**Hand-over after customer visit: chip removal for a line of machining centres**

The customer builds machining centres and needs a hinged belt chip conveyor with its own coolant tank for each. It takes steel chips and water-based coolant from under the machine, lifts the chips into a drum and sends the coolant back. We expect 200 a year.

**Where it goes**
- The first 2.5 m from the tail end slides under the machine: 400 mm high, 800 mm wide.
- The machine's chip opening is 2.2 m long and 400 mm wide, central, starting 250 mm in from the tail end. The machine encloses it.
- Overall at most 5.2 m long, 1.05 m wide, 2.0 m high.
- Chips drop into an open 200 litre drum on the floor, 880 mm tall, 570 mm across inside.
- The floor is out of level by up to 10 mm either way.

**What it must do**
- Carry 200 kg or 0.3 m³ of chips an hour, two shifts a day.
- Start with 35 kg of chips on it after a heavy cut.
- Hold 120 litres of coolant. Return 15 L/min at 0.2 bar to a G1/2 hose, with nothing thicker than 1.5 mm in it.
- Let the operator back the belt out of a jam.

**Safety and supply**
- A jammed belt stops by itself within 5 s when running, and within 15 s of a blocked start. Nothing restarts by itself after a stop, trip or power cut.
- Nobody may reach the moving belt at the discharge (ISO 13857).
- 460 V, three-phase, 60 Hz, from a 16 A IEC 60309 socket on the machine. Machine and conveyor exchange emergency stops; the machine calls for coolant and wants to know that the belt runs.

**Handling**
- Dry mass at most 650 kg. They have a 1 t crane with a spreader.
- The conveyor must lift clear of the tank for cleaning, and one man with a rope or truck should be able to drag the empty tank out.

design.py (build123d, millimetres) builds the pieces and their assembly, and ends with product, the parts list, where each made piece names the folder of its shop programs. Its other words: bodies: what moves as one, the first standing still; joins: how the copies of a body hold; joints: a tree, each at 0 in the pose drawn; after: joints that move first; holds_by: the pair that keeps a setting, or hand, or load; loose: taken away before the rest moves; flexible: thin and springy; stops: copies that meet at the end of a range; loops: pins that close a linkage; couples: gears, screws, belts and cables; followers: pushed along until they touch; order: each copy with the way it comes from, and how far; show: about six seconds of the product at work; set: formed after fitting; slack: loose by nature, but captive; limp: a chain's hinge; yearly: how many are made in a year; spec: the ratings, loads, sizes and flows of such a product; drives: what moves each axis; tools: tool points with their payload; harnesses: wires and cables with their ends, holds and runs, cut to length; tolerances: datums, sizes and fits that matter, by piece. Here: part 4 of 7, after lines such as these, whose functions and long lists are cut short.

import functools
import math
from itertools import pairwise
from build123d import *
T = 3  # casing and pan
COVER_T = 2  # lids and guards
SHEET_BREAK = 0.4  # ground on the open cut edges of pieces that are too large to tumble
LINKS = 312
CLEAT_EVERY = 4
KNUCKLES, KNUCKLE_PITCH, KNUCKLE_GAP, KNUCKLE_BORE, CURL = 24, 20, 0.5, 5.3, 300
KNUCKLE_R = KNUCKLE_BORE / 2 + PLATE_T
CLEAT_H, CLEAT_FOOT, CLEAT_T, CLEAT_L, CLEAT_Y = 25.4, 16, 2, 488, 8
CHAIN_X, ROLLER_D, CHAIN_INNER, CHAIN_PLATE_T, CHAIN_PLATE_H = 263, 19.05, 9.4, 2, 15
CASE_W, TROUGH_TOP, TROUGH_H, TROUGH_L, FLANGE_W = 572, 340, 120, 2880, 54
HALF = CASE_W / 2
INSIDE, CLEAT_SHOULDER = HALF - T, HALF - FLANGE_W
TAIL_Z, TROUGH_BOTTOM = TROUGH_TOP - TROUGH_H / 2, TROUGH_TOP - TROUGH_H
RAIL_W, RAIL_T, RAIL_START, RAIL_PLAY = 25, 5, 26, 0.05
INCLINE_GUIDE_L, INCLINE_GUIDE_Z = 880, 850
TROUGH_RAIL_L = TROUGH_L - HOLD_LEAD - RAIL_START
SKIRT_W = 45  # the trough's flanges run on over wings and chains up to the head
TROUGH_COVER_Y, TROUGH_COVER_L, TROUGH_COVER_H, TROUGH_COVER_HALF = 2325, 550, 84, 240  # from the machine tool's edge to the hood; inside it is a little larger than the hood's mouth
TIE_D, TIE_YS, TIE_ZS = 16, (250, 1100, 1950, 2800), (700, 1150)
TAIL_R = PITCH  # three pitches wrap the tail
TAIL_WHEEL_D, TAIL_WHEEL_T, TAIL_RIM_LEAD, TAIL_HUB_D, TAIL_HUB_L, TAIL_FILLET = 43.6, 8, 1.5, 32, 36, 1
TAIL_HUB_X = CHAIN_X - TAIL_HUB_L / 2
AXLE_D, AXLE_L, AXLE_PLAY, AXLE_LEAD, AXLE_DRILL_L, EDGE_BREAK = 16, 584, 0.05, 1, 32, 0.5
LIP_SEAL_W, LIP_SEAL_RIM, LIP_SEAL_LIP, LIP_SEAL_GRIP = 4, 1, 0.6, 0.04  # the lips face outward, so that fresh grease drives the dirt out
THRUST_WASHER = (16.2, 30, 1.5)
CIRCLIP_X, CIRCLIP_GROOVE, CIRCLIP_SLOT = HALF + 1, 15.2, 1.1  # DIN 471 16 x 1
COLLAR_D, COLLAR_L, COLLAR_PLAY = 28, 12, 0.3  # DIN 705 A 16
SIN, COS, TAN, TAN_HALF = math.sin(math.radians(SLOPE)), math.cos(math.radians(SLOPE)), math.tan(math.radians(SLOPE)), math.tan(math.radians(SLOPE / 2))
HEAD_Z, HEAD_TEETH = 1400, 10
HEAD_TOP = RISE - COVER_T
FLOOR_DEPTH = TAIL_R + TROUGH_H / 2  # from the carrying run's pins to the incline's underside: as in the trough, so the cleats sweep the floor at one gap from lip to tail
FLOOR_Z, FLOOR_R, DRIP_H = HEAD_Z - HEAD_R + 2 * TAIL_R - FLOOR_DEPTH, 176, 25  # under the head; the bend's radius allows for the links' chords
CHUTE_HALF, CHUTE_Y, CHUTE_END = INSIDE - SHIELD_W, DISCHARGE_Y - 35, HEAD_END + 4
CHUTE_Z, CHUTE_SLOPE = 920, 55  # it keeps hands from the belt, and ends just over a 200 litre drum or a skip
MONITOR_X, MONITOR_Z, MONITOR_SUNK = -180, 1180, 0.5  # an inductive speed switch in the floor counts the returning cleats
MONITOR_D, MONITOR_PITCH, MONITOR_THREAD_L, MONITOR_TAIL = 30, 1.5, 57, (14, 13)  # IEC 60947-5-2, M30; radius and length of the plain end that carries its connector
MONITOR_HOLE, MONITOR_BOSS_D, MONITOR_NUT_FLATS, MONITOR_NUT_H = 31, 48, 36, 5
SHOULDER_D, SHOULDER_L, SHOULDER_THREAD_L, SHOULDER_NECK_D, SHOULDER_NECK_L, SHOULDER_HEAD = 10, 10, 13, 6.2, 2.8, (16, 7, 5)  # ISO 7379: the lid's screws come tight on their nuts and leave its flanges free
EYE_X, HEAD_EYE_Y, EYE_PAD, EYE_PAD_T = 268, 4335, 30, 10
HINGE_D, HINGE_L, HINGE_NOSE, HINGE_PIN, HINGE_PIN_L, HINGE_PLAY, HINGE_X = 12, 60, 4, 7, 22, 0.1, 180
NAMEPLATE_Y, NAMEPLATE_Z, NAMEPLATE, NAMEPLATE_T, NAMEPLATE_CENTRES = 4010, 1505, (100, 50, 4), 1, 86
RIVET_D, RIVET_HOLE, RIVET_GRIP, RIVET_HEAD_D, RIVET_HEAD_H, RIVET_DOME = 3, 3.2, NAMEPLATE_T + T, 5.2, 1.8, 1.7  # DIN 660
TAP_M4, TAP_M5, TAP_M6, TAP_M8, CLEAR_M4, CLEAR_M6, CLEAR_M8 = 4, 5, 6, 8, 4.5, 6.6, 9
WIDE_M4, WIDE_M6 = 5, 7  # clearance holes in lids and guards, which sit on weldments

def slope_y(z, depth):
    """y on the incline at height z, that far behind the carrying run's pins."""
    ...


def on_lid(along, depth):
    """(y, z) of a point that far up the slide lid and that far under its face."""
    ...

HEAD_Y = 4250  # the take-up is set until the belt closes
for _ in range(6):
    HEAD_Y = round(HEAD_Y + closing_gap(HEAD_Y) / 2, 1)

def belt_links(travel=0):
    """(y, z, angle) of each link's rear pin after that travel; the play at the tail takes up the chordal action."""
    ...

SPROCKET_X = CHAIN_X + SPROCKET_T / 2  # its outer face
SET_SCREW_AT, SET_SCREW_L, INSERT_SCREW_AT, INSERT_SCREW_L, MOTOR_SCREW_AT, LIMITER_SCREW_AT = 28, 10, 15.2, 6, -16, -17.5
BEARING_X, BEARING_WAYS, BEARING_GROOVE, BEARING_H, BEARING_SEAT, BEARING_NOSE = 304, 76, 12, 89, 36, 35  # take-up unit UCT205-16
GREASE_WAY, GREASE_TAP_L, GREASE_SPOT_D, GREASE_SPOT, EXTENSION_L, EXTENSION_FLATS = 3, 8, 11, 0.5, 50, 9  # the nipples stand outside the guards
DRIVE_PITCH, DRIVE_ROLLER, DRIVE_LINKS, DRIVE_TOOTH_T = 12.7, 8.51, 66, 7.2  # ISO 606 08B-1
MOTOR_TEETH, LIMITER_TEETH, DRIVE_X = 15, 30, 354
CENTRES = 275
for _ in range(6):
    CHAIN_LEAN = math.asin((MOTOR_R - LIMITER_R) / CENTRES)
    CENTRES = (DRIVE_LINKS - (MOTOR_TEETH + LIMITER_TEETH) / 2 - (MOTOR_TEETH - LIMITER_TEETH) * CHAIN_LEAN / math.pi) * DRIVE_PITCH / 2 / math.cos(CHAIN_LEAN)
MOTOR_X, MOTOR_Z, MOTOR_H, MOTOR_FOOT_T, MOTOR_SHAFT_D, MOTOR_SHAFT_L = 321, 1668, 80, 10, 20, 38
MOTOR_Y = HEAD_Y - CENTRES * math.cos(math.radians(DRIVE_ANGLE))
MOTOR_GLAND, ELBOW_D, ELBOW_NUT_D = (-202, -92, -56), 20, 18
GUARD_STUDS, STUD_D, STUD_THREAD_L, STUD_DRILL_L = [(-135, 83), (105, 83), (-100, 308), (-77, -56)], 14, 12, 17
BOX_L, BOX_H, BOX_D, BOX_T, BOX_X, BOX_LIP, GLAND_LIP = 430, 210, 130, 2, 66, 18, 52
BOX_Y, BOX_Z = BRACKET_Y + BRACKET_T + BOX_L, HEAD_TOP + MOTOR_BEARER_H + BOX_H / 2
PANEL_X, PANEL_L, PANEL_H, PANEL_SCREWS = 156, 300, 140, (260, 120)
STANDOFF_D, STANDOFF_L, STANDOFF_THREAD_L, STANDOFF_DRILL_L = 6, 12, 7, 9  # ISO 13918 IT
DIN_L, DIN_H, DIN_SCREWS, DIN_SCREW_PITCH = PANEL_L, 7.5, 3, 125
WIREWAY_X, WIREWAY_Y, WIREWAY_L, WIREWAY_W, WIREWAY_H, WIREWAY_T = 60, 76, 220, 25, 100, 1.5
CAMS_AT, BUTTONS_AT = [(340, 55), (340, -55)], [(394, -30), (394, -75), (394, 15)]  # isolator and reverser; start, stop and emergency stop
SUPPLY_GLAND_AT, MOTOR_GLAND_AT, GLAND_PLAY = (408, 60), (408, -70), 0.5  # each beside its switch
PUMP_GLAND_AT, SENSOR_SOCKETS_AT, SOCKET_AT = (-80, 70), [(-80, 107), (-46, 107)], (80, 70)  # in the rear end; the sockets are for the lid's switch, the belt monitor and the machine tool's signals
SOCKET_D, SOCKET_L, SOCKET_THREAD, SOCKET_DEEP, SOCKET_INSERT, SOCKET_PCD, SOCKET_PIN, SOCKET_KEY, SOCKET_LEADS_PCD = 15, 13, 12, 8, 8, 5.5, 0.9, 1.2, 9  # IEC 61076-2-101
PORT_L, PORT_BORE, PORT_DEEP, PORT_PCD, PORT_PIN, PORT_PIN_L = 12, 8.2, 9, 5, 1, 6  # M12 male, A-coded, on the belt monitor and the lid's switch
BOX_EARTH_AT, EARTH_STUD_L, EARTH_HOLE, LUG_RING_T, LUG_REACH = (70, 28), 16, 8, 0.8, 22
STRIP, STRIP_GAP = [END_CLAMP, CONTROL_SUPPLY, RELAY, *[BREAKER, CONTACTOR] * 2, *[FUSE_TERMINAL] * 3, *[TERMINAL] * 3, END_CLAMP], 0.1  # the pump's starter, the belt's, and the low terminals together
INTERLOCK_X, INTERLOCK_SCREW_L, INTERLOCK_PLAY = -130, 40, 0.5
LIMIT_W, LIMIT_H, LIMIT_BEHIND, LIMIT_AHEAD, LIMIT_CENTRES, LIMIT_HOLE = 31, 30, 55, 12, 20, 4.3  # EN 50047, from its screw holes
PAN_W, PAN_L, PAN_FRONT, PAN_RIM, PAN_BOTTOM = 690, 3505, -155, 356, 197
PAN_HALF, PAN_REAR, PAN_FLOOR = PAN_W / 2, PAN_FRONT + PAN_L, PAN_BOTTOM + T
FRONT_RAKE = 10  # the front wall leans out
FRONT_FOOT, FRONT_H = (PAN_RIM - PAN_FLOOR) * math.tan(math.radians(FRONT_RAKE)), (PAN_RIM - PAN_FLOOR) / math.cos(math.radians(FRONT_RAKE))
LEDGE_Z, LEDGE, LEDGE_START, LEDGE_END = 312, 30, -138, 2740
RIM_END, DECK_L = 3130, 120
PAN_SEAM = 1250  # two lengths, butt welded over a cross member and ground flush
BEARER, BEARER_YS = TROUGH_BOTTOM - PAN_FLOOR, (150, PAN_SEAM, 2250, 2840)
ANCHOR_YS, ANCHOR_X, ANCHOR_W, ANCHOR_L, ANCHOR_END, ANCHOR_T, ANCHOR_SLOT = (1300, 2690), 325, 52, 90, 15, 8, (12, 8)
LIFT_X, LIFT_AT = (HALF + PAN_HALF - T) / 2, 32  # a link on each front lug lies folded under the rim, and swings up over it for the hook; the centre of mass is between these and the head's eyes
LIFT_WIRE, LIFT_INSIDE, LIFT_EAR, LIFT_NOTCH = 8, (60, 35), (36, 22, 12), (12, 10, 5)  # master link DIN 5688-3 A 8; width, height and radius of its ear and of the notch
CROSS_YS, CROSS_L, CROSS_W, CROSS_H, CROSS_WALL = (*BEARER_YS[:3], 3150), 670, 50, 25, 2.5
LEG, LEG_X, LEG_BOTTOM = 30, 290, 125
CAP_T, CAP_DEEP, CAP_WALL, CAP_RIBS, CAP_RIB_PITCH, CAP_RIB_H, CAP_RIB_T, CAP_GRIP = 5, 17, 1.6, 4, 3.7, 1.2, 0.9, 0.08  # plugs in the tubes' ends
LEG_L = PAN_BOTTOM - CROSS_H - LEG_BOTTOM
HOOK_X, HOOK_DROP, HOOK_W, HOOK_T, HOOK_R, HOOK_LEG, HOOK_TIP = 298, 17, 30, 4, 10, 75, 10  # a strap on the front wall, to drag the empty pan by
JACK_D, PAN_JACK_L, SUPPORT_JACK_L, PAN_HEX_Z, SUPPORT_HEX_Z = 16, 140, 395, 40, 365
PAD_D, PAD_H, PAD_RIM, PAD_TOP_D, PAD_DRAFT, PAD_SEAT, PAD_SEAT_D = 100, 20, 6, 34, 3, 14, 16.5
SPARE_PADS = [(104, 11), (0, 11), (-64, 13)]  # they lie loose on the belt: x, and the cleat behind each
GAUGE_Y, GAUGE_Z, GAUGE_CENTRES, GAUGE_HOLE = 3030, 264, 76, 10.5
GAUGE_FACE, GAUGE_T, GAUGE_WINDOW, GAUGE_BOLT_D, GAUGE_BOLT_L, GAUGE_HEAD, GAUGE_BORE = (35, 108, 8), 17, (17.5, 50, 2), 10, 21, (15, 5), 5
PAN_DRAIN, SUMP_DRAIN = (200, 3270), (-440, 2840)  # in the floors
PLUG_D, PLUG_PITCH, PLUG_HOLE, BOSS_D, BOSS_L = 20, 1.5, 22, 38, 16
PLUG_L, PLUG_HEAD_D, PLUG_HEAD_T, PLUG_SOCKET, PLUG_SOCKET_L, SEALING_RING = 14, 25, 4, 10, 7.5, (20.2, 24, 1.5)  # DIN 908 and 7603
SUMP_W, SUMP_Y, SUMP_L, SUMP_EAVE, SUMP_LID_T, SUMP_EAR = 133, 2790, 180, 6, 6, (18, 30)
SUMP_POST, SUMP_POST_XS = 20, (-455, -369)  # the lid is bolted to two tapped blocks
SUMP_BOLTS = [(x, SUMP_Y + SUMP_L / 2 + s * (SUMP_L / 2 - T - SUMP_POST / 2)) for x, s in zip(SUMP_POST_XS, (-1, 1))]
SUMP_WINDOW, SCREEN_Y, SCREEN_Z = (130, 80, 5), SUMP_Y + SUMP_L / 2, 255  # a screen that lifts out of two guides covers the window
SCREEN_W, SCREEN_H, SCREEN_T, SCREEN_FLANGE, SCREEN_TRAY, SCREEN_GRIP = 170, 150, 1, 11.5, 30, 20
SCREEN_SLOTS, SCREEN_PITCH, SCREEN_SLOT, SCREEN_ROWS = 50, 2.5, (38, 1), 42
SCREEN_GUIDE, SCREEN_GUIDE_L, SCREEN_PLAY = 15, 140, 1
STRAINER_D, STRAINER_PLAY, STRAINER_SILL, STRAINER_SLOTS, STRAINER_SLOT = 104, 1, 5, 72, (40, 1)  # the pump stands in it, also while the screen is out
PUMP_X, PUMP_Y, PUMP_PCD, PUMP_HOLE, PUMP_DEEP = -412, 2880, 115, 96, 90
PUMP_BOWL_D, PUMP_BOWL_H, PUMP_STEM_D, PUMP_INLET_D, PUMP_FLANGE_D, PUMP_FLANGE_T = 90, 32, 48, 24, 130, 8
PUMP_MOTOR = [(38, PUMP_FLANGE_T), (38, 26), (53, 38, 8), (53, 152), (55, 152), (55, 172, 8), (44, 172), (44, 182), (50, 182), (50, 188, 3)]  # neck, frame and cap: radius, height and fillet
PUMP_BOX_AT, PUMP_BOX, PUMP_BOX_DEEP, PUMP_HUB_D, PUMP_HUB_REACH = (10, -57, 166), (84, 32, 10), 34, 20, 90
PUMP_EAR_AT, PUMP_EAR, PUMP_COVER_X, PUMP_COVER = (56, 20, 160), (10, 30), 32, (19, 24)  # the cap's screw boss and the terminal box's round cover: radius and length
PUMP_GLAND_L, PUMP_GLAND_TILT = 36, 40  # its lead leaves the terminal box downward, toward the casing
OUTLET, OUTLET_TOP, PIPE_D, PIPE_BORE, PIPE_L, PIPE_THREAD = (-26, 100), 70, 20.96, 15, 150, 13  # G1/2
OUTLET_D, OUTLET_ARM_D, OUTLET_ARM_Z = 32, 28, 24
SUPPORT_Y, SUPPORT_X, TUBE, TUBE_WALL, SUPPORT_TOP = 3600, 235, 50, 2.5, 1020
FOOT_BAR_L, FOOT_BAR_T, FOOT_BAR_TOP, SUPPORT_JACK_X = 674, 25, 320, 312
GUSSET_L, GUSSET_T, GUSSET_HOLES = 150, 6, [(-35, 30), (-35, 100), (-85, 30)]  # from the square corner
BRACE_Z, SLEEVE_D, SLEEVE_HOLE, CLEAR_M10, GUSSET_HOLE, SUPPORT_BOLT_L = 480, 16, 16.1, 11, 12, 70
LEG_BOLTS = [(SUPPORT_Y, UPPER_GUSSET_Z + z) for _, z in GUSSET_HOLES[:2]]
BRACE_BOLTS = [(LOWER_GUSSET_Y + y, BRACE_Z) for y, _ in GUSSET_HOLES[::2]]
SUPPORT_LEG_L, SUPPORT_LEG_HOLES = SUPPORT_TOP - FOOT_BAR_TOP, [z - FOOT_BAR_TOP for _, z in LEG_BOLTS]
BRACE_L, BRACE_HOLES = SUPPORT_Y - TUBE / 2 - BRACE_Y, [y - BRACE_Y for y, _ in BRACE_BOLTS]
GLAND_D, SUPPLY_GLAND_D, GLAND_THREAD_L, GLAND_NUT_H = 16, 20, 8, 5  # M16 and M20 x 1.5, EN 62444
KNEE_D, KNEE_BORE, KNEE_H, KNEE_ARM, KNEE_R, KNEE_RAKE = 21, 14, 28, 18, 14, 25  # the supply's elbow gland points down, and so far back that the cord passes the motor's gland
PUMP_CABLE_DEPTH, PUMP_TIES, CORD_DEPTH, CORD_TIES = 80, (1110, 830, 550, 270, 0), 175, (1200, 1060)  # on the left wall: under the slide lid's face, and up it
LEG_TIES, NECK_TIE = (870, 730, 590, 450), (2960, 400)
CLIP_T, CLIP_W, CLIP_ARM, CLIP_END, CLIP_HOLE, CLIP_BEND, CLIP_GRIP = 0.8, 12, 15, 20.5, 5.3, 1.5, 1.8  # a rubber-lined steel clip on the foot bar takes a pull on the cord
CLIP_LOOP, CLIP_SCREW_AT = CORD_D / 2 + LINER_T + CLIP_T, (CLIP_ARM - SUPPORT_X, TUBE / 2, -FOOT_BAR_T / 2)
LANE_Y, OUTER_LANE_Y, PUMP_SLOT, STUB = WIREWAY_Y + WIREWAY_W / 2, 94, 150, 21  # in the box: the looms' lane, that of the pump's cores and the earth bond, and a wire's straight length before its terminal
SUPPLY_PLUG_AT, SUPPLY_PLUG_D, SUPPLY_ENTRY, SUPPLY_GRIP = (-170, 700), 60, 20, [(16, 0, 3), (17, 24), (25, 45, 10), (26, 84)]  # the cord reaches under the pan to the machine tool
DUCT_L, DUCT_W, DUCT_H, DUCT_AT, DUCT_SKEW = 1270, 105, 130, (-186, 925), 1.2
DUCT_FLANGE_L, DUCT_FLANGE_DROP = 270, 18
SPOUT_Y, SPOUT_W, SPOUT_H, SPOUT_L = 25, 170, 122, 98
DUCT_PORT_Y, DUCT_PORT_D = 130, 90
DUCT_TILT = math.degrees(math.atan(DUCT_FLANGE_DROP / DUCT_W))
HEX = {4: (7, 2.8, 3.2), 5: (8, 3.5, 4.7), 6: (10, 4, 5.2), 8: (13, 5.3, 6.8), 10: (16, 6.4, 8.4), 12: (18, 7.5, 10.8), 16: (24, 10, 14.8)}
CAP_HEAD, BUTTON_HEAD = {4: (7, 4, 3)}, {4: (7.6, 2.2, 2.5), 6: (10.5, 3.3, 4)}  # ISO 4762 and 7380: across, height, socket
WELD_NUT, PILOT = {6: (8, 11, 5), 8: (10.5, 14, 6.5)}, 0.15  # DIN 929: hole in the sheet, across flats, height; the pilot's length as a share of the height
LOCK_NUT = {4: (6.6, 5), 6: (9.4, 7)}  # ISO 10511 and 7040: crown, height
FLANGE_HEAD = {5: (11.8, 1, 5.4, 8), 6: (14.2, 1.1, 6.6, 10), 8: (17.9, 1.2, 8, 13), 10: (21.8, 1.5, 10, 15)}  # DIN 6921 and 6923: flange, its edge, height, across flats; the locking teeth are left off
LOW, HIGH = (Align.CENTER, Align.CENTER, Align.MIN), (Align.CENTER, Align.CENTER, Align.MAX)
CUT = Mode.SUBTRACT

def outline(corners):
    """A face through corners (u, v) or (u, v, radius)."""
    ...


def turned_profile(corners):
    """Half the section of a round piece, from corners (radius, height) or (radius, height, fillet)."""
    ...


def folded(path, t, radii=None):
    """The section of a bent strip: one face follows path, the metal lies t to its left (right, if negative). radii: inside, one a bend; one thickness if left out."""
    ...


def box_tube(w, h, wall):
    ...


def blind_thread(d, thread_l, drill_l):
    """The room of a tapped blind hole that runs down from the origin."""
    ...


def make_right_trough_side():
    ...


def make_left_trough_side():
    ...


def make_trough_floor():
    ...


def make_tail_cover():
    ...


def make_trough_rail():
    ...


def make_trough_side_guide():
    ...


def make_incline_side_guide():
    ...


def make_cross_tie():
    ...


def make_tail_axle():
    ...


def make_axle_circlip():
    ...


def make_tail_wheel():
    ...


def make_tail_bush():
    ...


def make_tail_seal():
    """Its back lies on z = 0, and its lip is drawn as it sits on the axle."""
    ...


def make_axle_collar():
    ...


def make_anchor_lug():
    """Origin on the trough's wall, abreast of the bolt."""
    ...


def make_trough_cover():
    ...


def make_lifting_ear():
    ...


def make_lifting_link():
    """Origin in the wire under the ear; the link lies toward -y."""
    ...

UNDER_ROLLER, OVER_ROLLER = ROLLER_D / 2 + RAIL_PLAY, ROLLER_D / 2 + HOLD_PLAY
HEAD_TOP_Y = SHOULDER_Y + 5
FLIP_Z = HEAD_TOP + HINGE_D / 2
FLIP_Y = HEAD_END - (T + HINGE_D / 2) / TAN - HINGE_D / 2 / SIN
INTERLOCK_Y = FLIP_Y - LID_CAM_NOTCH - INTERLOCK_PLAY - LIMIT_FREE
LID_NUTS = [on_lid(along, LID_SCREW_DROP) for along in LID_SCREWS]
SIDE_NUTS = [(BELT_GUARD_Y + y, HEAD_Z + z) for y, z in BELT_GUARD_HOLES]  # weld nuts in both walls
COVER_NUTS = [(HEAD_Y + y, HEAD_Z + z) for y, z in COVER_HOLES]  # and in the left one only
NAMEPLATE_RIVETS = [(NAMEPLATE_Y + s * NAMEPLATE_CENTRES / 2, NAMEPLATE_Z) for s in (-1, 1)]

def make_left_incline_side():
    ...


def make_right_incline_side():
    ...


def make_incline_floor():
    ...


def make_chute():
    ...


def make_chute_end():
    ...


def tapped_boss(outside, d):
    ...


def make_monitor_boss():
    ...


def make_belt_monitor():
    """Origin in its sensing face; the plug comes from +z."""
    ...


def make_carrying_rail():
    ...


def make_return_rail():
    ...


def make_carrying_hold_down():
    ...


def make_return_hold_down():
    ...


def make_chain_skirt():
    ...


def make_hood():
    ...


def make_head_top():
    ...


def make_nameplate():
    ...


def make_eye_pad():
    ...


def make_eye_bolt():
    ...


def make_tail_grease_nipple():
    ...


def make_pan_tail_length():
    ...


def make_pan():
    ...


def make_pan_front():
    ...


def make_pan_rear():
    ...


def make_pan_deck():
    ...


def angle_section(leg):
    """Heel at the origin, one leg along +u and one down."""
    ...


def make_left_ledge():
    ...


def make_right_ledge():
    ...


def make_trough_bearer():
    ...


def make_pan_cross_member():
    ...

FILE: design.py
def tube_plug(w, h, wall):
    """The tube's end lies on z = 0; the ribs grip its bore."""
    with BuildPart() as plug:
        with BuildSketch():
            RectangleRounded(w, h, 2 * wall)
        extrude(amount=CAP_T)
        fillet(plug.faces().sort_by(Axis.Z)[-1].edges(), 2)
        with BuildSketch(*(Plane.XY.offset(-CAP_RIB_PITCH * (k + 1)) for k in range(CAP_RIBS))):
            RectangleRounded(w - 2 * wall + CAP_GRIP, h - 2 * wall + CAP_GRIP, wall + CAP_GRIP)
        extrude(amount=CAP_RIB_T)
        for inset, mode in ((wall + CAP_RIB_H, Mode.ADD), (wall + CAP_RIB_H + CAP_WALL, CUT)):
            Box(w - 2 * inset, h - 2 * inset, CAP_DEEP, align=HIGH, mode=mode)
    return plug.part


def make_cross_member_plug():
    return tube_plug(CROSS_W, CROSS_H, CROSS_WALL)


def make_pan_leg():
    with BuildPart() as leg:
        Box(LEG, LEG, LEG_L, align=LOW)
        Hole(JACK_D / 2)  # M16
    return leg.part


def make_pull_hook():
    """Origin on the bend's axis; the long leg lies toward +y."""
    under = (Align.CENTER, Align.MAX)
    with BuildPart() as hook:
        with BuildSketch(Plane.YZ):
            Circle(HOOK_R + HOOK_T)
            Circle(HOOK_R, mode=CUT)
            Rectangle(2 * (HOOK_R + HOOK_T), HOOK_R + HOOK_T, align=under, mode=CUT)
            for side, leg in ((1, HOOK_LEG), (-1, HOOK_TIP)):
                with Locations((side * (HOOK_R + HOOK_T / 2), 0)):
                    Rectangle(HOOK_T, leg, align=under)
        extrude(amount=HOOK_W / 2, both=True)
    return hook.part


def pad_casting():
    with BuildPart() as pad:
        with BuildSketch(Plane.XZ):
            add(outline([(0, 0), (PAD_D / 2, 0), (PAD_D / 2 - PAD_RIM * math.tan(math.radians(PAD_DRAFT)), PAD_RIM, 2), (PAD_TOP_D / 2, PAD_H, 5), (0, PAD_H)]))
        revolve(axis=Axis.Z)
    return pad.part


def make_levelling_pad():
    with BuildPart() as pad:
        add(pad_casting())
        with Locations((0, 0, PAD_H)):
            Hole(PAD_SEAT_D / 2, PAD_H - PAD_SEAT)
    return pad.part


def make_drain_boss():
    return tapped_boss(BOSS_D, PLUG_D)  # M20 x 1.5, for a plug DIN 908


def make_drain_plug():
    with BuildPart() as plug:
        Cylinder(PLUG_D / 2, PLUG_L, align=HIGH)
        Cylinder(PLUG_HEAD_D / 2, PLUG_HEAD_T, align=LOW)
        with BuildSketch(Plane.XY.offset(PLUG_HEAD_T)):
            RegularPolygon(PLUG_SOCKET / 2, 6, major_radius=False)
        extrude(amount=-PLUG_SOCKET_L, mode=CUT)
    return plug.part

def make_level_gauge():
    with BuildPart() as gauge:
        with BuildSketch():
            RectangleRounded(*GAUGE_FACE)
        extrude(amount=GAUGE_T)
        with Locations((0, 0, GAUGE_T)):
            Box(*GAUGE_WINDOW, align=HIGH, mode=CUT)
        with BuildSketch(Plane.XY.offset(GAUGE_T)):
            with GridLocations(0, GAUGE_CENTRES, 1, 2):
                RegularPolygon(GAUGE_HEAD[0] / 2, 6, major_radius=False)
        extrude(amount=GAUGE_HEAD[1])
        with GridLocations(0, GAUGE_CENTRES, 1, 2):
            Cylinder(GAUGE_BOLT_D / 2, GAUGE_BOLT_L, align=HIGH)
        with Locations((0, 0, GAUGE_T / 2)):  # the coolant enters the sight tube by the hollow bolts
            Cylinder(GAUGE_BORE, GAUGE_CENTRES + GAUGE_BOLT_D, rotation=(90, 0, 0), mode=CUT)
            with GridLocations(0, GAUGE_CENTRES, 1, 2):
                Cylinder(GAUGE_BORE / 2, GAUGE_T + GAUGE_BOLT_L, align=HIGH, mode=CUT)
    return gauge.part


def make_sump_wall():
    with BuildPart() as wall:
        with BuildSketch():
            add(folded([(0, 0), (-SUMP_W, 0), (-SUMP_W, SUMP_L), (0, SUMP_L)], -T))
        extrude(amount=LEDGE_Z - SUMP_LID_T - PAN_FLOOR - 2 * T)
    return wall.part


def make_sump_floor():
    with BuildPart() as floor:
        extrude(outline([(0, 0), (-SUMP_W, 0, 2 * T), (-SUMP_W, SUMP_L, 2 * T), (0, SUMP_L)]), T)
        with Locations(Vector(SUMP_DRAIN) - (-PAN_HALF, SUMP_Y)):
            Hole(PLUG_HOLE / 2)
    return floor.part


def make_sump_lid():
    left, front, rear = -SUMP_W - SUMP_EAVE, -SUMP_EAVE, SUMP_L + SUMP_EAVE
    tip, neck = left - SUMP_EAR[0], front + SUMP_EAR[1]
    with BuildPart() as lid:
        with BuildSketch():
            add(outline([(0, front), (tip, front, 5), (tip, neck, 5), (left, neck, 5), (left, rear, 5), (0, rear)]))
        extrude(amount=SUMP_LID_T)
        with Locations((PUMP_X + PAN_HALF, PUMP_Y - SUMP_Y)):
            Hole(PUMP_HOLE / 2)
            with PolarLocations(PUMP_PCD / 2, 4, 45):
                Hole(TAP_M6 / 2)
        with Locations([(x + PAN_HALF, y - SUMP_Y) for x, y in SUMP_BOLTS]):
            Hole(WIDE_M6 / 2)
    return lid.part


def make_sump_post():
    with BuildPart() as post:
        Box(SUMP_POST, SUMP_POST, SUMP_POST, align=HIGH)
        Hole(TAP_M6 / 2)
    return post.part


def make_sump_screen():
    """Origin in the corner of the pan's floor and wall. The tray at its foot brings up the chips that drop off it."""
    edge, relief = SCREEN_W / 2, T + 3 * SCREEN_T
    with BuildPart() as screen:
        with BuildSketch(Plane.XZ):
            add(folded([(SCREEN_GRIP, SCREEN_H), (0, SCREEN_H), (0, 0), (SCREEN_TRAY, 0)], SCREEN_T, [T, T]))
        extrude(amount=edge - SCREEN_GUIDE, both=True)
        with BuildSketch(Plane.XY.offset(relief)):
            add(folded([(SCREEN_FLANGE, edge), (0, edge), (0, -edge), (SCREEN_FLANGE, -edge)], SCREEN_T))
        extrude(amount=SCREEN_H - 2 * relief)
        with BuildSketch(Plane.YZ):
            with Locations((0, SCREEN_Z - PAN_FLOOR)):
                with GridLocations(SCREEN_PITCH, SCREEN_ROWS, SCREEN_SLOTS, 2):
                    SlotOverall(*SCREEN_SLOT, rotation=90)
        extrude(amount=SCREEN_T, mode=CUT)
    return screen.part


def make_pump_strainer():
    """A cup that stands on z = 0. The sump's lid keeps it down, and its rim is above the coolant."""
    high = LEDGE_Z - SUMP_LID_T - PAN_FLOOR - 2 * T - STRAINER_PLAY
    with BuildPart() as strainer:
        Cylinder(STRAINER_D / 2, high, align=LOW)
        with Locations((0, 0, SCREEN_T)):
            Cylinder(STRAINER_D / 2 - SCREEN_T, high, align=LOW, mode=CUT)
        with Locations((0, 0, STRAINER_SILL)):
            with PolarLocations(STRAINER_D / 2, STRAINER_SLOTS):
                Box(4 * SCREEN_T, STRAINER_SLOT[1], STRAINER_SLOT[0], align=LOW, mode=CUT)
    return strainer.part


def make_screen_guide():
    with BuildPart() as guide:
        with BuildSketch(Plane((0, 0, 0), (1, 0, 0), (0, 0, -1))):
            add(angle_section(SCREEN_GUIDE))
        extrude(amount=SCREEN_GUIDE_L / 2, both=True)
    return guide.part


PUMP_ENTRY = Location((PUMP_COVER_X, *PUMP_BOX_AT[1:]), (0, 180 - PUMP_GLAND_TILT, 0)) * Pos(0, 0, PUMP_GLAND_L)


def make_coolant_pump():
    """Origin under the flange."""
    arm, bowl_top = Plane((0, 0, OUTLET_ARM_Z), z_dir=(*OUTLET, 0)), PUMP_BOWL_H - PUMP_DEEP
    bowl, stem, flange = PUMP_BOWL_D / 2, PUMP_STEM_D / 2, PUMP_FLANGE_D / 2
    with BuildPart() as pump:
        with BuildSketch(Plane.XZ):
            add(turned_profile([(bowl, -PUMP_DEEP), (bowl, bowl_top, 5), (stem, bowl_top), (stem, 0), (flange, 0), (flange, PUMP_FLANGE_T), *PUMP_MOTOR]))
        revolve(axis=Axis.Z)
        with BuildSketch(arm):
            Circle(OUTLET_ARM_D / 2)
        extrude(amount=math.hypot(*OUTLET))
        with Locations((*OUTLET, PUMP_FLANGE_T)):
            Cylinder(OUTLET_D / 2, OUTLET_TOP - PUMP_FLANGE_T, align=LOW)
        with BuildSketch(Plane(PUMP_BOX_AT, (1, 0, 0), (0, -1, 0))):  # terminal box and its two entries
            RectangleRounded(*PUMP_BOX)
        extrude(amount=PUMP_BOX_DEEP / 2, both=True)
        with Locations(PUMP_BOX_AT):
            Cylinder(PUMP_HUB_D / 2, PUMP_HUB_REACH, rotation=(0, 90, 0), align=HIGH)
        with Locations((PUMP_COVER_X, *PUMP_BOX_AT[1:])):
            Cylinder(*PUMP_COVER, rotation=(90, 0, 0), align=LOW)
        fillet(pump.faces().sort_by(Axis.Y)[0].edges(), T)
        with Locations(PUMP_EAR_AT):
            Cylinder(*PUMP_EAR, align=LOW)
        with Locations(PUMP_ENTRY):
            Cylinder(GLAND_D / 2, PUMP_GLAND_L, align=HIGH)
        with Locations((0, 0, -PUMP_DEEP)):  # the coolant's way
            Cylinder(PUMP_INLET_D / 2, PUMP_DEEP + OUTLET_ARM_Z + PIPE_D / 2, align=LOW, mode=CUT)
        with BuildSketch(arm):
            Circle(PIPE_BORE / 2)
        extrude(amount=math.hypot(*OUTLET), mode=CUT)
        with Locations((*OUTLET, OUTLET_TOP)):
            Hole(OUTLET_D / 4, OUTLET_TOP - OUTLET_ARM_Z + PIPE_D / 2)
            Hole(PIPE_D / 2, PIPE_THREAD + 2)
        with PolarLocations(PUMP_PCD / 2, 4, 45):
            Cylinder(WIDE_M6 / 2, PUMP_FLANGE_T, align=LOW, mode=CUT)
    return pump.part


def make_riser_pipe():
    return ring(PIPE_BORE, PIPE_D, PIPE_L)


# ======================================================================== support
def make_support_gusset():
    with BuildPart() as gusset:
        with BuildSketch(Plane.YZ):
            add(outline([(0, 0, 8), (0, GUSSET_L * TAN, 3), (-GUSSET_L, 0, 3)]))
            with Locations(GUSSET_HOLES):
                Circle(GUSSET_HOLE / 2, mode=CUT)
        extrude(amount=GUSSET_T / 2, both=True)
    return gusset.part


def support_tube(length, holes):
    with BuildPart() as tube:
        extrude(box_tube(TUBE, TUBE, TUBE_WALL), length)
        with Locations([(0, 0, z) for z in holes]):
            Cylinder(SLEEVE_HOLE / 2, TUBE, rotation=(0, 90, 0), mode=CUT)
    return tube.part


def make_support_leg():
    return support_tube(SUPPORT_LEG_L, SUPPORT_LEG_HOLES)


def make_support_brace():
    return support_tube(BRACE_L, BRACE_HOLES)


def make_support_leg_plug():
    return tube_plug(TUBE, TUBE, TUBE_WALL)


def make_support_sleeve():
    return ring(CLEAR_M10, SLEEVE_D, TUBE)


def foot_bar_blank():
    with BuildPart() as bar:
        Box(FOOT_BAR_L, TUBE, FOOT_BAR_T, align=HIGH)
        with GridLocations(2 * SUPPORT_JACK_X, 0, 2, 1):
            Hole(JACK_D / 2)  # M16
        with Locations(Location(CLIP_SCREW_AT, (-90, 0, 0))):  # for the supply cord's clip
            add(blind_thread(TAP_M5, STUD_THREAD_L, STUD_DRILL_L), mode=CUT)
    return bar.part


def make_foot_bar():
    with BuildPart() as bar:
        add(foot_bar_blank())
        chamfer(bar.faces().filter_by(Axis.X).edges(), SHEET_BREAK)  # the edges of the sawn ends
    return bar.part


# ======================================================================== drain duct
def make_duct_wall():
    with BuildPart() as wall:
        with BuildSketch():
            add(folded([(0, DUCT_L), (0, 0), (DUCT_W, 0), (DUCT_W, DUCT_L)], COVER_T, [DUCT_W / 2 - COVER_T] * 2))
        extrude(amount=DUCT_H - 2 * COVER_T)
        with Locations((DUCT_W, DUCT_PORT_Y, DUCT_H / 2 - COVER_T)):
            Cylinder(DUCT_PORT_D / 2, 2 * COVER_T, rotation=(0, 90, 0), mode=CUT)
    return wall.part


def make_duct_cheek():
    with BuildPart() as cheek:
        extrude(outline([(0, DUCT_L), (0, 0, DUCT_W / 2), (DUCT_W, 0, DUCT_W / 2), (DUCT_W, DUCT_L)]), COVER_T)
    return cheek.part


def make_duct_flange():
    with BuildPart() as flange:
        with BuildSketch(Plane.YZ):
            add(outline([(0, -DUCT_FLANGE_DROP, 2), (DUCT_FLANGE_L, -DUCT_FLANGE_DROP, 2), (DUCT_FLANGE_L, DUCT_H + 5, 2), (0, DUCT_H + 5, 2)]))
            with Locations((DUCT_PORT_Y, DUCT_H / 2)):
                Circle(DUCT_PORT_D / 2, mode=CUT)
        extrude(amount=COVER_T)
    return flange.part


def make_duct_spout_half():
    """Two walls of the spout; origin on its axis, at the flange."""
    with BuildPart() as half:
        with BuildSketch(Plane.YZ):
            add(folded([(-SPOUT_W / 2, COVER_T - SPOUT_H / 2), (-SPOUT_W / 2, SPOUT_H / 2), (SPOUT_W / 2, SPOUT_H / 2)], -COVER_T))
        extrude(amount=SPOUT_L)
    return half.part


# ======================================================================== fasteners
def ring(bore, outside, length):
    with BuildPart() as part:
        Cylinder(outside / 2, length, align=LOW)
        Hole(bore / 2)
    return part.part


def make_hex_bolt(d, length):
    with BuildPart() as bolt:
        with BuildSketch():
            RegularPolygon(HEX[d][0] / 2, 6, major_radius=False)
        extrude(amount=HEX[d][1])
        Cylinder(d / 2, length, align=HIGH)
    return bolt.part


def flange_head(d):
    flange, edge, high, flats = FLANGE_HEAD[d]
    with BuildPart() as head:
        with BuildSketch():
            RegularPolygon(flats / 2, 6, major_radius=False)
        extrude(amount=high)
        with BuildSketch(Plane.XZ):
            add(turned_profile([(flange / 2, 0), (flange / 2, edge), (d / 2, high / 2)]))
        revolve(axis=Axis.Z)
    return head.part


def make_flange_bolt(d, length):
    with BuildPart() as bolt:
        add(flange_head(d))
        Cylinder(d / 2, length, align=HIGH)
    return bolt.part


def make_flange_nut(d):
    with BuildPart() as nut:
        add(flange_head(d))
        Hole(d / 2)
    return nut.part


def make_nut(d, high=None, flats=None):
    with BuildPart() as nut:
        with BuildSketch():
            RegularPolygon((flats or HEX[d][0]) / 2, 6, major_radius=False)
            Circle(d / 2, mode=CUT)
        extrude(amount=high or HEX[d][2])
    return nut.part


def make_lock_nut(d):
    crown, high = LOCK_NUT[d]
    with BuildPart() as nut:
        Cylinder(crown / 2, high, align=LOW)
        fillet(nut.edges().sort_by(Axis.Z)[-1], d / 8)
        add(make_nut(d))
        Hole(d / 2)
    return nut.part


def make_weld_nut(d):
    hole, flats, high = WELD_NUT[d]
    with BuildPart() as nut:
        add(make_nut(d, high, flats))
        Cylinder(hole / 2 - 0.1, PILOT * high, align=HIGH)
        Hole(d / 2)
    return nut.part


def make_rivet():
    half = [(RIVET_D / 2, 0), (RIVET_HEAD_D / 2, 0), (RIVET_HEAD_D / 2, RIVET_HEAD_H, RIVET_DOME)]
    with BuildPart() as rivet:
        with BuildSketch(Plane.XZ):
            add(turned_profile([(r, -RIVET_GRIP - z, *dome) for r, z, *dome in reversed(half)] + half))
        revolve(axis=Axis.Z)
    return rivet.part


def make_rod(d, length):
    with BuildPart() as rod:
        Cylinder(d / 2, length, align=HIGH)
    return rod.part


def make_set_screw(length):
    with BuildPart() as screw:
        Cylinder(3, length, align=HIGH)
        with BuildSketch():
            RegularPolygon(1.5, 6, major_radius=False)
        extrude(amount=-3.5, mode=CUT)
    return screw.part


def socket_screw(d, length, sizes, rounding):
    """rounding: the share of the head's height that its edge takes."""
    head, high, socket = sizes
    with BuildPart() as screw:
        Cylinder(head / 2, high, align=LOW)
        fillet(screw.edges().sort_by(Axis.Z)[-1], rounding * high)
        Cylinder(d / 2, length, align=HIGH)
        with BuildSketch(Plane.XY.offset(high)):
            RegularPolygon(socket / 2, 6, major_radius=False)
        extrude(amount=-0.6 * high, mode=CUT)
    return screw.part


def make_button_screw(d, length):
    return socket_screw(d, length, BUTTON_HEAD[d], 0.85)


def make_cap_screw(d, length):
    return socket_screw(d, length, CAP_HEAD[d], 0.1)


def make_shoulder_screw():
    """Origin on the shoulder's end."""
    with BuildPart() as screw:
        with Locations((0, 0, SHOULDER_L)):
            add(socket_screw(SHOULDER_D, SHOULDER_L, SHOULDER_HEAD, 0.1))
        Cylinder(SHOULDER_NECK_D / 2, SHOULDER_NECK_L, align=HIGH)
        with Locations((0, 0, -SHOULDER_NECK_L)):
            Cylinder(TAP_M8 / 2, SHOULDER_THREAD_L - SHOULDER_NECK_L, align=HIGH)
    return screw.part


# ======================================================================== places
UP, DOWN, RIGHT, LEFT, BACK, FRONT = (0, 0, 1), (0, 0, -1), (1, 0, 0), (-1, 0, 0), (0, 1, 0), (0, -1, 0)
DOWNHILL, LID_WAY, FLOOR_WAY = (0, -COS, -SIN), (0, -SIN, COS), (0, SIN, -COS)
SIDES, HANDS = (-1, 1), ("left", "right")


def at(origin, z=UP, x=None):
    """A place whose z axis points that way."""
    return Plane(origin, x or (BACK if z[0] else RIGHT), z).location


LINK = [Location((0, y, z), (angle, 0, 0)) for y, z, angle in belt_links()]
NOSE_PIN = max(range(LINKS), key=lambda k: belt_links()[k][0])  # at the discharge
CONNECTING_LINK = NOSE_PIN - NOSE_PIN % 2
MASTERS = LINK[CONNECTING_LINK:CONNECTING_LINK + 2]  # a master pin runs through each end of the connecting links
KEY_WAY = Vector(0, belt_links()[NOSE_PIN][0] - HEAD_Y, belt_links()[NOSE_PIN][1] - HEAD_Z).normalized()
NECK = Pos(0, TROUGH_L, TROUGH_BOTTOM)
RAIL_X = INSIDE - RAIL_W / 2
MONITOR = at((MONITOR_X, slope_y(MONITOR_Z, FLOOR_DEPTH), MONITOR_Z), FLOOR_WAY)
MONITOR_FACE = MONITOR * Pos(0, 0, MONITOR_SUNK - T)
LIFTS = [Pos(s * LIFT_X, ANCHOR_YS[0] - LIFT_AT, LEDGE_Z + ANCHOR_T) for s in SIDES]
LIFT_PIVOTS = [lift * Pos(0, 0, LIFT_WIRE / 2) for lift in LIFTS]
COLLARS = [at((s * (TAIL_HUB_X - COLLAR_PLAY - COLLAR_L / 2), 0, TAIL_Z), RIGHT) for s in SIDES]
TAIL_WHEELS = [at((s * CHAIN_X, 0, TAIL_Z), (s, 0, 0)) for s in SIDES]
HOOD = Pos(0, TROUGH_L - T, TROUGH_TOP)
EYES = [Pos(s * EYE_X, HEAD_EYE_Y, HEAD_TOP) for s in SIDES]
HINGES = [at((s * HINGE_X, FLIP_Y, FLIP_Z), (-s, 0, 0)) for s in SIDES]
SHAFT = at((0, HEAD_Y, HEAD_Z), tuple(KEY_WAY), RIGHT)
SPROCKETS = [at((s * SPROCKET_X, HEAD_Y, HEAD_Z), (-s, 0, 0), KEY_WAY) for s in SIDES]
INSERTS = [at((s * BEARING_X, HEAD_Y, HEAD_Z), (s, 0, 0), KEY_WAY) for s in SIDES]
LIMITER = at((DRIVE_X, HEAD_Y, HEAD_Z), RIGHT, KEY_WAY)
SCREW_TIPS = [at((s * BEARING_X, HEAD_Y - BEARING_SEAT, HEAD_Z), FRONT, RIGHT) for s in SIDES]
GREASE_POINTS = [at((s * BEARING_X, HEAD_Y + BEARING_NOSE - GREASE_SPOT, HEAD_Z), BACK) for s in SIDES]
MOTOR, MOTOR_BASE = Pos(MOTOR_X, MOTOR_Y, MOTOR_Z), Pos(MOTOR_X, MOTOR_Y, HEAD_TOP)
DRIVE = at((DRIVE_X, MOTOR_Y, MOTOR_Z), RIGHT, (0, HEAD_Y - MOTOR_Y, HEAD_Z - MOTOR_Z))
MOTOR_SPROCKET = DRIVE * Rot(0, 0, 90 - math.degrees(CHAIN_LEAN))
LIMITER_SPROCKET = DRIVE * Pos(CENTRES, 0) * Rot(0, 0, 90 - math.degrees(CHAIN_LEAN) + CENTRES * math.cos(CHAIN_LEAN) / DRIVE_PITCH * 360 / LIMITER_TEETH)
BOX = at((BOX_X, BOX_Y, BOX_Z), LEFT, FRONT)
PANEL = BOX * Pos(PANEL_X, 0, BOX_T + STANDOFF_L)
DIN = PANEL * Pos(0, 0, T)
CAMS, BUTTONS = ([BOX * at((x, y, 0), DOWN) for x, y in places] for places in (CAMS_AT, BUTTONS_AT))
STRIP_AT = [DIN * Pos(sum(block[0] + STRIP_GAP for block in STRIP[:k]) + (STRIP[k][0] - DIN_L) / 2, 0, DIN_H) for k in range(len(STRIP))]
ON_RAIL = {kind: [place for block, place in zip(STRIP, STRIP_AT) if block == kind][::-1] for kind in STRIP}  # counted from the front
EARTH_STUD = BOX * at((BOX_L, *BOX_EARTH_AT), LEFT, UP)  # on the bracket, through the box
EARTH_LUG = EARTH_STUD * Pos(0, 0, BOX_T + HEX[6][2])
SUPPLY_GLAND = BOX * Pos(*SUPPLY_GLAND_AT, BOX_D) * Rot(0, 0, -90 - KNEE_RAKE)
BOX_GLANDS = [BOX * Pos(*MOTOR_GLAND_AT, BOX_D), BOX * at((0, *PUMP_GLAND_AT), LEFT)]
SENSOR_SOCKETS = [BOX * at((0, y, z), LEFT) for y, z in SENSOR_SOCKETS_AT]
UNDER_WALL = Pos(0, 0, -BOX_T - GLAND_NUT_H)
WIREWAYS = [BOX * Pos(WIREWAY_X + WIREWAY_L / 2, s * LANE_Y, BOX_T + WIREWAY_H) for s in SIDES]
SOCKET = BOX * at((0, *SOCKET_AT), LEFT)
INTERLOCK = Pos(INTERLOCK_X, INTERLOCK_Y, HEAD_TOP)
SENSOR_MOUTHS, MOTOR_ENTRY = [socket * Pos(0, 0, SOCKET_L) for socket in SENSOR_SOCKETS], MOTOR * at(MOTOR_GLAND, FRONT)
MONITOR_PORT = MONITOR_FACE * Pos(0, 0, MONITOR_THREAD_L + MONITOR_TAIL[1] + PORT_L)
INTERLOCK_PORT = INTERLOCK * at((0, -LIMIT_BEHIND - PORT_L, LIMIT_H / 2), FRONT)
LEFT_WALL, TOP_SHEET = NECK * Pos(T / 2 - HALF, 0), Pos(0, HEAD_TOP_Y, HEAD_TOP - T)
# Tie bridges; each points along its cables, away from the switch box
TOP_BRIDGES = {name: Location((x, y, HEAD_TOP), way) for name, x, y, way in (
    ("bracket", -125, 3672, 0), ("controls", 125, 3810, 90), ("motor", 125, 3950, 90), ("cord", -180, 3838, 150), ("rear", -140, 4070, 255), ("cover", -200, 3950, 235), ("edge", -250, 3825, 270))}

WALL_BRIDGES = {name: at((-HALF, *on_lid(along, depth)), LEFT, DOWNHILL) for kind, depth, places in (("pump", PUMP_CABLE_DEPTH, PUMP_TIES), ("wall", CORD_DEPTH, CORD_TIES))
                for name, along in ((f"{kind} {n}", along) for n, along in enumerate(places, 1))} | {"neck": at((-HALF, *NECK_TIE), LEFT, FRONT)}
BRIDGES = TOP_BRIDGES | WALL_BRIDGES
CLIP = Pos(0, SUPPORT_Y, FOOT_BAR_TOP) * at(CLIP_SCREW_AT, BACK) * Pos(-CLIP_ARM, 0)
SUPPLY_PLUG = at((*SUPPLY_PLUG_AT, SUPPLY_PLUG_D / 2), FRONT)
FRONT_WALL = Location((0, PAN_FRONT + FRONT_FOOT, PAN_FLOOR), (FRONT_RAKE, 0, 0))
PAN_FEET = [(s * LEG_X, y) for y in CROSS_YS for s in SIDES]
SUPPORT_FEET = [(s * SUPPORT_JACK_X, SUPPORT_Y) for s in SIDES]
GUSSET_X = SUPPORT_X - (TUBE + GUSSET_T) / 2
SUPPORT_BOLTS = [at((s * (SUPPORT_X + TUBE / 2), y, z), (s, 0, 0)) for s in SIDES for y, z in LEG_BOLTS + BRACE_BOLTS]
WELD_NUTS = [at((s * INSIDE, y, z), (-s, 0, 0)) for s, nuts in zip(SIDES, (SIDE_NUTS + COVER_NUTS, SIDE_NUTS)) for y, z in nuts] + [at((s * ANCHOR_X, y, LEDGE_Z - T), DOWN) for s in SIDES for y in ANCHOR_YS]
PUMP = Pos(PUMP_X, PUMP_Y, LEDGE_Z)
GAUGE = at((PAN_HALF, GAUGE_Y, GAUGE_Z), RIGHT)
DRAINS = [at((*PAN_DRAIN, PAN_BOTTOM), DOWN), at((*SUMP_DRAIN, PAN_FLOOR + T), DOWN)]
SCREEN = Pos(T - PAN_HALF, SCREEN_Y, PAN_FLOOR)
CLEAT_TOP = TAIL_Z + TAIL_R - KNUCKLE_BORE / 2 + CLEAT_H
DUCT = Pos(*DUCT_AT, CLEAT_TOP) * Rot(0, 0, DUCT_SKEW) * Rot(0, -DUCT_TILT, 0)
SPOUT = DUCT * Pos(DUCT_W + COVER_T, SPOUT_Y + SPOUT_W / 2, DUCT_H / 2)

if __name__ == "__main__":
    def copies(piece, places):
        return [place * piece for place in places]

    assembly = Compound(children=[
        Pos(0, PAN_SEAM, PAN_BOTTOM) * make_pan(),  # Pan-1
        Pos(0, PAN_FRONT, PAN_BOTTOM) * make_pan_tail_length(),  # Pan tail length-1
        FRONT_WALL * make_pan_front(),  # Pan front-1
        Pos(0, PAN_REAR, PAN_FLOOR) * make_pan_rear(),  # Pan rear-1
        Pos(0, PAN_REAR - DECK_L, LEDGE_Z - T) * make_pan_deck(),  # Pan deck-1
        Pos(T - PAN_HALF, LEDGE_START, LEDGE_Z) * make_left_ledge(),  # Left ledge-1
        Pos(PAN_HALF - T, LEDGE_START, LEDGE_Z) * make_right_ledge(),  # Right ledge-1
        *copies(make_trough_bearer(), [Pos(0, y, PAN_FLOOR) for y in BEARER_YS]),  # Trough bearer
        *copies(make_pan_cross_member(), [Pos(0, y, PAN_BOTTOM - CROSS_H / 2) for y in CROSS_YS]),  # Pan cross member
        *copies(make_cross_member_plug(), [at((s * CROSS_L / 2, y, PAN_BOTTOM - CROSS_H / 2), (s, 0, 0)) for s in SIDES for y in CROSS_YS]),  # Cross member plug
        FRONT_WALL * Pos(HOOK_X, -HOOK_R - HOOK_T, FRONT_H - HOOK_DROP) * make_pull_hook(),  # Pull hook-1
        *copies(make_pan_leg(), [Pos(*p, LEG_BOTTOM) for p in PAN_FEET]),  # Pan leg
        *copies(make_rod(JACK_D, PAN_JACK_L), [Pos(*p, PAD_SEAT + PAN_JACK_L) for p in PAN_FEET]),  # Pan levelling screw
        *copies(make_rod(JACK_D, SUPPORT_JACK_L), [Pos(*p, PAD_SEAT + SUPPORT_JACK_L) for p in SUPPORT_FEET]),  # Support levelling screw
        *copies(make_nut(JACK_D), [Pos(*p, PAN_HEX_Z) for p in PAN_FEET] + [Pos(*p, SUPPORT_HEX_Z) for p in SUPPORT_FEET]),  # Levelling weld nut
        *copies(make_nut(JACK_D), [Pos(*p, LEG_BOTTOM - HEX[JACK_D][2]) for p in PAN_FEET] + [Pos(*p, FOOT_BAR_TOP) for p in SUPPORT_FEET]),  # Levelling lock nut
        *copies(make_levelling_pad(), [Pos(*p, 0) for p in PAN_FEET + SUPPORT_FEET] + [LINK[n * CLEAT_EVERY + 2] * Pos(x, CLEAT_Y, KNUCKLE_R) for x, n in SPARE_PADS]),  # Levelling pad
        *copies(make_drain_boss(), DRAINS),  # Drain boss
        *copies(ring(*SEALING_RING), [drain * Pos(0, 0, BOSS_L) for drain in DRAINS]),  # Drain sealing ring
        *copies(make_drain_plug(), [drain * Pos(0, 0, BOSS_L + SEALING_RING[2]) for drain in DRAINS]),  # Drain plug
        GAUGE * make_level_gauge(),  # Level gauge-1
        *copies(make_nut(GAUGE_BOLT_D), [GAUGE * Pos(0, s * GAUGE_CENTRES / 2, -T - HEX[GAUGE_BOLT_D][2]) for s in SIDES]),  # Gauge nut
        Pos(-PAN_HALF, SUMP_Y, PAN_FLOOR + T) * make_sump_floor(),  # Sump floor-1
        Pos(-PAN_HALF, SUMP_Y, PAN_FLOOR + 2 * T) * make_sump_wall(),  # Sump wall-1
        Pos(-PAN_HALF, SUMP_Y, LEDGE_Z - SUMP_LID_T) * make_sump_lid(),  # Sump lid-1
        *copies(make_sump_post(), [Pos(*p, LEDGE_Z - SUMP_LID_T) for p in SUMP_BOLTS]),  # Sump post
        *copies(make_flange_bolt(6, 16), [Pos(*p, LEDGE_Z) for p in SUMP_BOLTS]),  # Sump lid bolt
        SCREEN * make_sump_screen(),  # Sump screen-1
        Pos(PUMP_X, PUMP_Y, PAN_FLOOR + 2 * T) * make_pump_strainer(),  # Pump strainer-1
        *copies(make_screen_guide(), [SCREEN * at((SCREEN_GUIDE, s * (SCREEN_W / 2 + SCREEN_PLAY + T), SCREEN_H / 2), (0, 0, s), LEFT) for s in SIDES]),  # Screen guide
        PUMP * make_coolant_pump(),  # Coolant pump-1
        *copies(make_flange_bolt(6, 16), [PUMP * Pos(0, 0, PUMP_FLANGE_T) * p for p in PolarLocations(PUMP_PCD / 2, 4, 45)]),  # Pump bolt
        PUMP * Pos(*OUTLET, OUTLET_TOP - PIPE_THREAD) * make_riser_pipe(),  # Riser pipe-1

        Pos(-HALF, 0, TAIL_Z) * make_left_trough_side(),  # Left trough side-1
        Pos(HALF, 0, TAIL_Z) * make_right_trough_side(),  # Right trough side-1
        Pos(0, 0, TROUGH_BOTTOM) * make_trough_floor(),  # Trough floor-1
        Pos(0, 0, TAIL_Z) * make_tail_cover(),  # Tail cover-1
        *copies(make_trough_rail(), [Pos(s * RAIL_X, RAIL_START, TAIL_Z + run * TAIL_R - UNDER_ROLLER) for s in SIDES for run in (1, -1)]),  # Trough rail
        *copies(make_trough_side_guide(), [at((s * INSIDE, RAIL_START + TROUGH_RAIL_L / 2, TAIL_Z + run * TAIL_R - UNDER_ROLLER), UP, (s, 0, 0)) for s in SIDES for run in (1, -1)]),  # Trough side guide
        *copies(make_cross_tie(), [Pos(0, y, TAIL_Z) for y in TIE_YS] + [Pos(0, slope_y(z, TAIL_R), z) for z in TIE_ZS]),  # Cross tie
        *copies(make_anchor_lug(), [at((s * HALF, y, LEDGE_Z + ANCHOR_T / 2), (0, 0, s), (s, 0, 0)) for s in SIDES for y in ANCHOR_YS]),  # Anchor lug
        *copies(make_lifting_ear(), LIFTS),  # Lifting ear
        *copies(make_lifting_link(), LIFT_PIVOTS),  # Lifting link
        Pos(0, TROUGH_COVER_Y, TROUGH_TOP) * make_trough_cover(),  # Trough cover-1
        *copies(make_flange_bolt(6, 20), [Pos(s * ANCHOR_X, y, LEDGE_Z + ANCHOR_T + tab) for s in SIDES for y, tab in zip(ANCHOR_YS, (0, COVER_T))]),  # Anchor bolt
        at((0, 0, TAIL_Z), RIGHT) * make_tail_axle(),  # Tail axle-1
        *copies(make_axle_collar(), COLLARS),  # Axle collar
        *copies(make_set_screw(INSERT_SCREW_L), [p * at((AXLE_D / 2 + INSERT_SCREW_L, 0, 0), RIGHT) for p in COLLARS]),  # Collar set screw
        *copies(make_tail_wheel(), TAIL_WHEELS),  # Tail wheel
        *copies(make_tail_bush(), TAIL_WHEELS),  # Tail bush
        *copies(make_tail_seal(), [wheel * at((0, 0, s * (TAIL_HUB_L / 2 - EDGE_BREAK - LIP_SEAL_W)), (0, 0, s)) for wheel in TAIL_WHEELS for s in SIDES]),  # Tail seal
        *copies(ring(*THRUST_WASHER), [wheel * Pos(0, 0, TAIL_HUB_L / 2 + COLLAR_PLAY) for wheel in TAIL_WHEELS]),  # Thrust washer
        *copies(make_axle_circlip(), [at((s * CIRCLIP_X, 0, TAIL_Z), (s, 0, 0)) for s in SIDES]),  # Axle circlip
        *copies(make_tail_grease_nipple(), [at((s * AXLE_L / 2, 0, TAIL_Z), (s, 0, 0), UP) for s in SIDES]),  # Tail grease nipple

        LEFT_WALL * make_left_incline_side(),  # Left incline side-1
        NECK * Pos(HALF - T / 2, 0) * make_right_incline_side(),  # Right incline side-1
        NECK * make_incline_floor(),  # Incline floor-1
        Pos(0, CHUTE_Y, FLOOR_Z) * make_chute(),  # Chute-1
        Pos(0, CHUTE_END, CHUTE_Z) * make_chute_end(),  # Chute end-1
        MONITOR * make_monitor_boss(),  # Monitor boss-1
        MONITOR_FACE * make_belt_monitor(),  # Belt monitor-1
        MONITOR * Pos(0, 0, BOSS_L) * make_nut(MONITOR_D, MONITOR_NUT_H, MONITOR_NUT_FLATS),  # Belt monitor nut-1
        *copies(make_carrying_rail(), [NECK * Pos(s * RAIL_X, 0) for s in SIDES]),  # Carrying rail
        *copies(make_return_rail(), [NECK * Pos(s * RAIL_X, 0) for s in SIDES]),  # Return rail
        *copies(make_incline_side_guide(), [at((s * INSIDE, slope_y(INCLINE_GUIDE_Z, run + UNDER_ROLLER), INCLINE_GUIDE_Z), LID_WAY, (s, 0, 0)) for s in SIDES for run in (0, 2 * TAIL_R)]),  # Incline side guide
        *copies(make_carrying_hold_down(), [NECK * Pos(s * RAIL_X, 0) for s in SIDES]),  # Carrying hold down
        *copies(make_return_hold_down(), [NECK * Pos(s * RAIL_X, 0) for s in SIDES]),  # Return hold down
        *copies(make_chain_skirt(), [NECK * Pos(s * (INSIDE - SKIRT_W / 2), 0) for s in SIDES]),  # Chain skirt
        *copies(make_weld_nut(TAP_M6), WELD_NUTS),  # Weld nut
        *copies(make_weld_nut(TAP_M8), [at((s * INSIDE, y, z), (-s, 0, 0)) for s in SIDES for y, z in LID_NUTS]),  # Lid weld nut
        HOOD * make_hood(),  # Hood-1
        TOP_SHEET * make_head_top(),  # Head top-1
        at((-HALF, NAMEPLATE_Y, NAMEPLATE_Z), LEFT) * make_nameplate(),  # Nameplate-1
        *copies(make_rivet(), [at((-HALF - NAMEPLATE_T, y, z), LEFT) for y, z in NAMEPLATE_RIVETS]),  # Nameplate rivet
        *copies(make_eye_pad(), [eye * Pos(0, 0, -T) for eye in EYES]),  # Eye pad
        *copies(make_eye_bolt(), EYES),  # Eye bolt
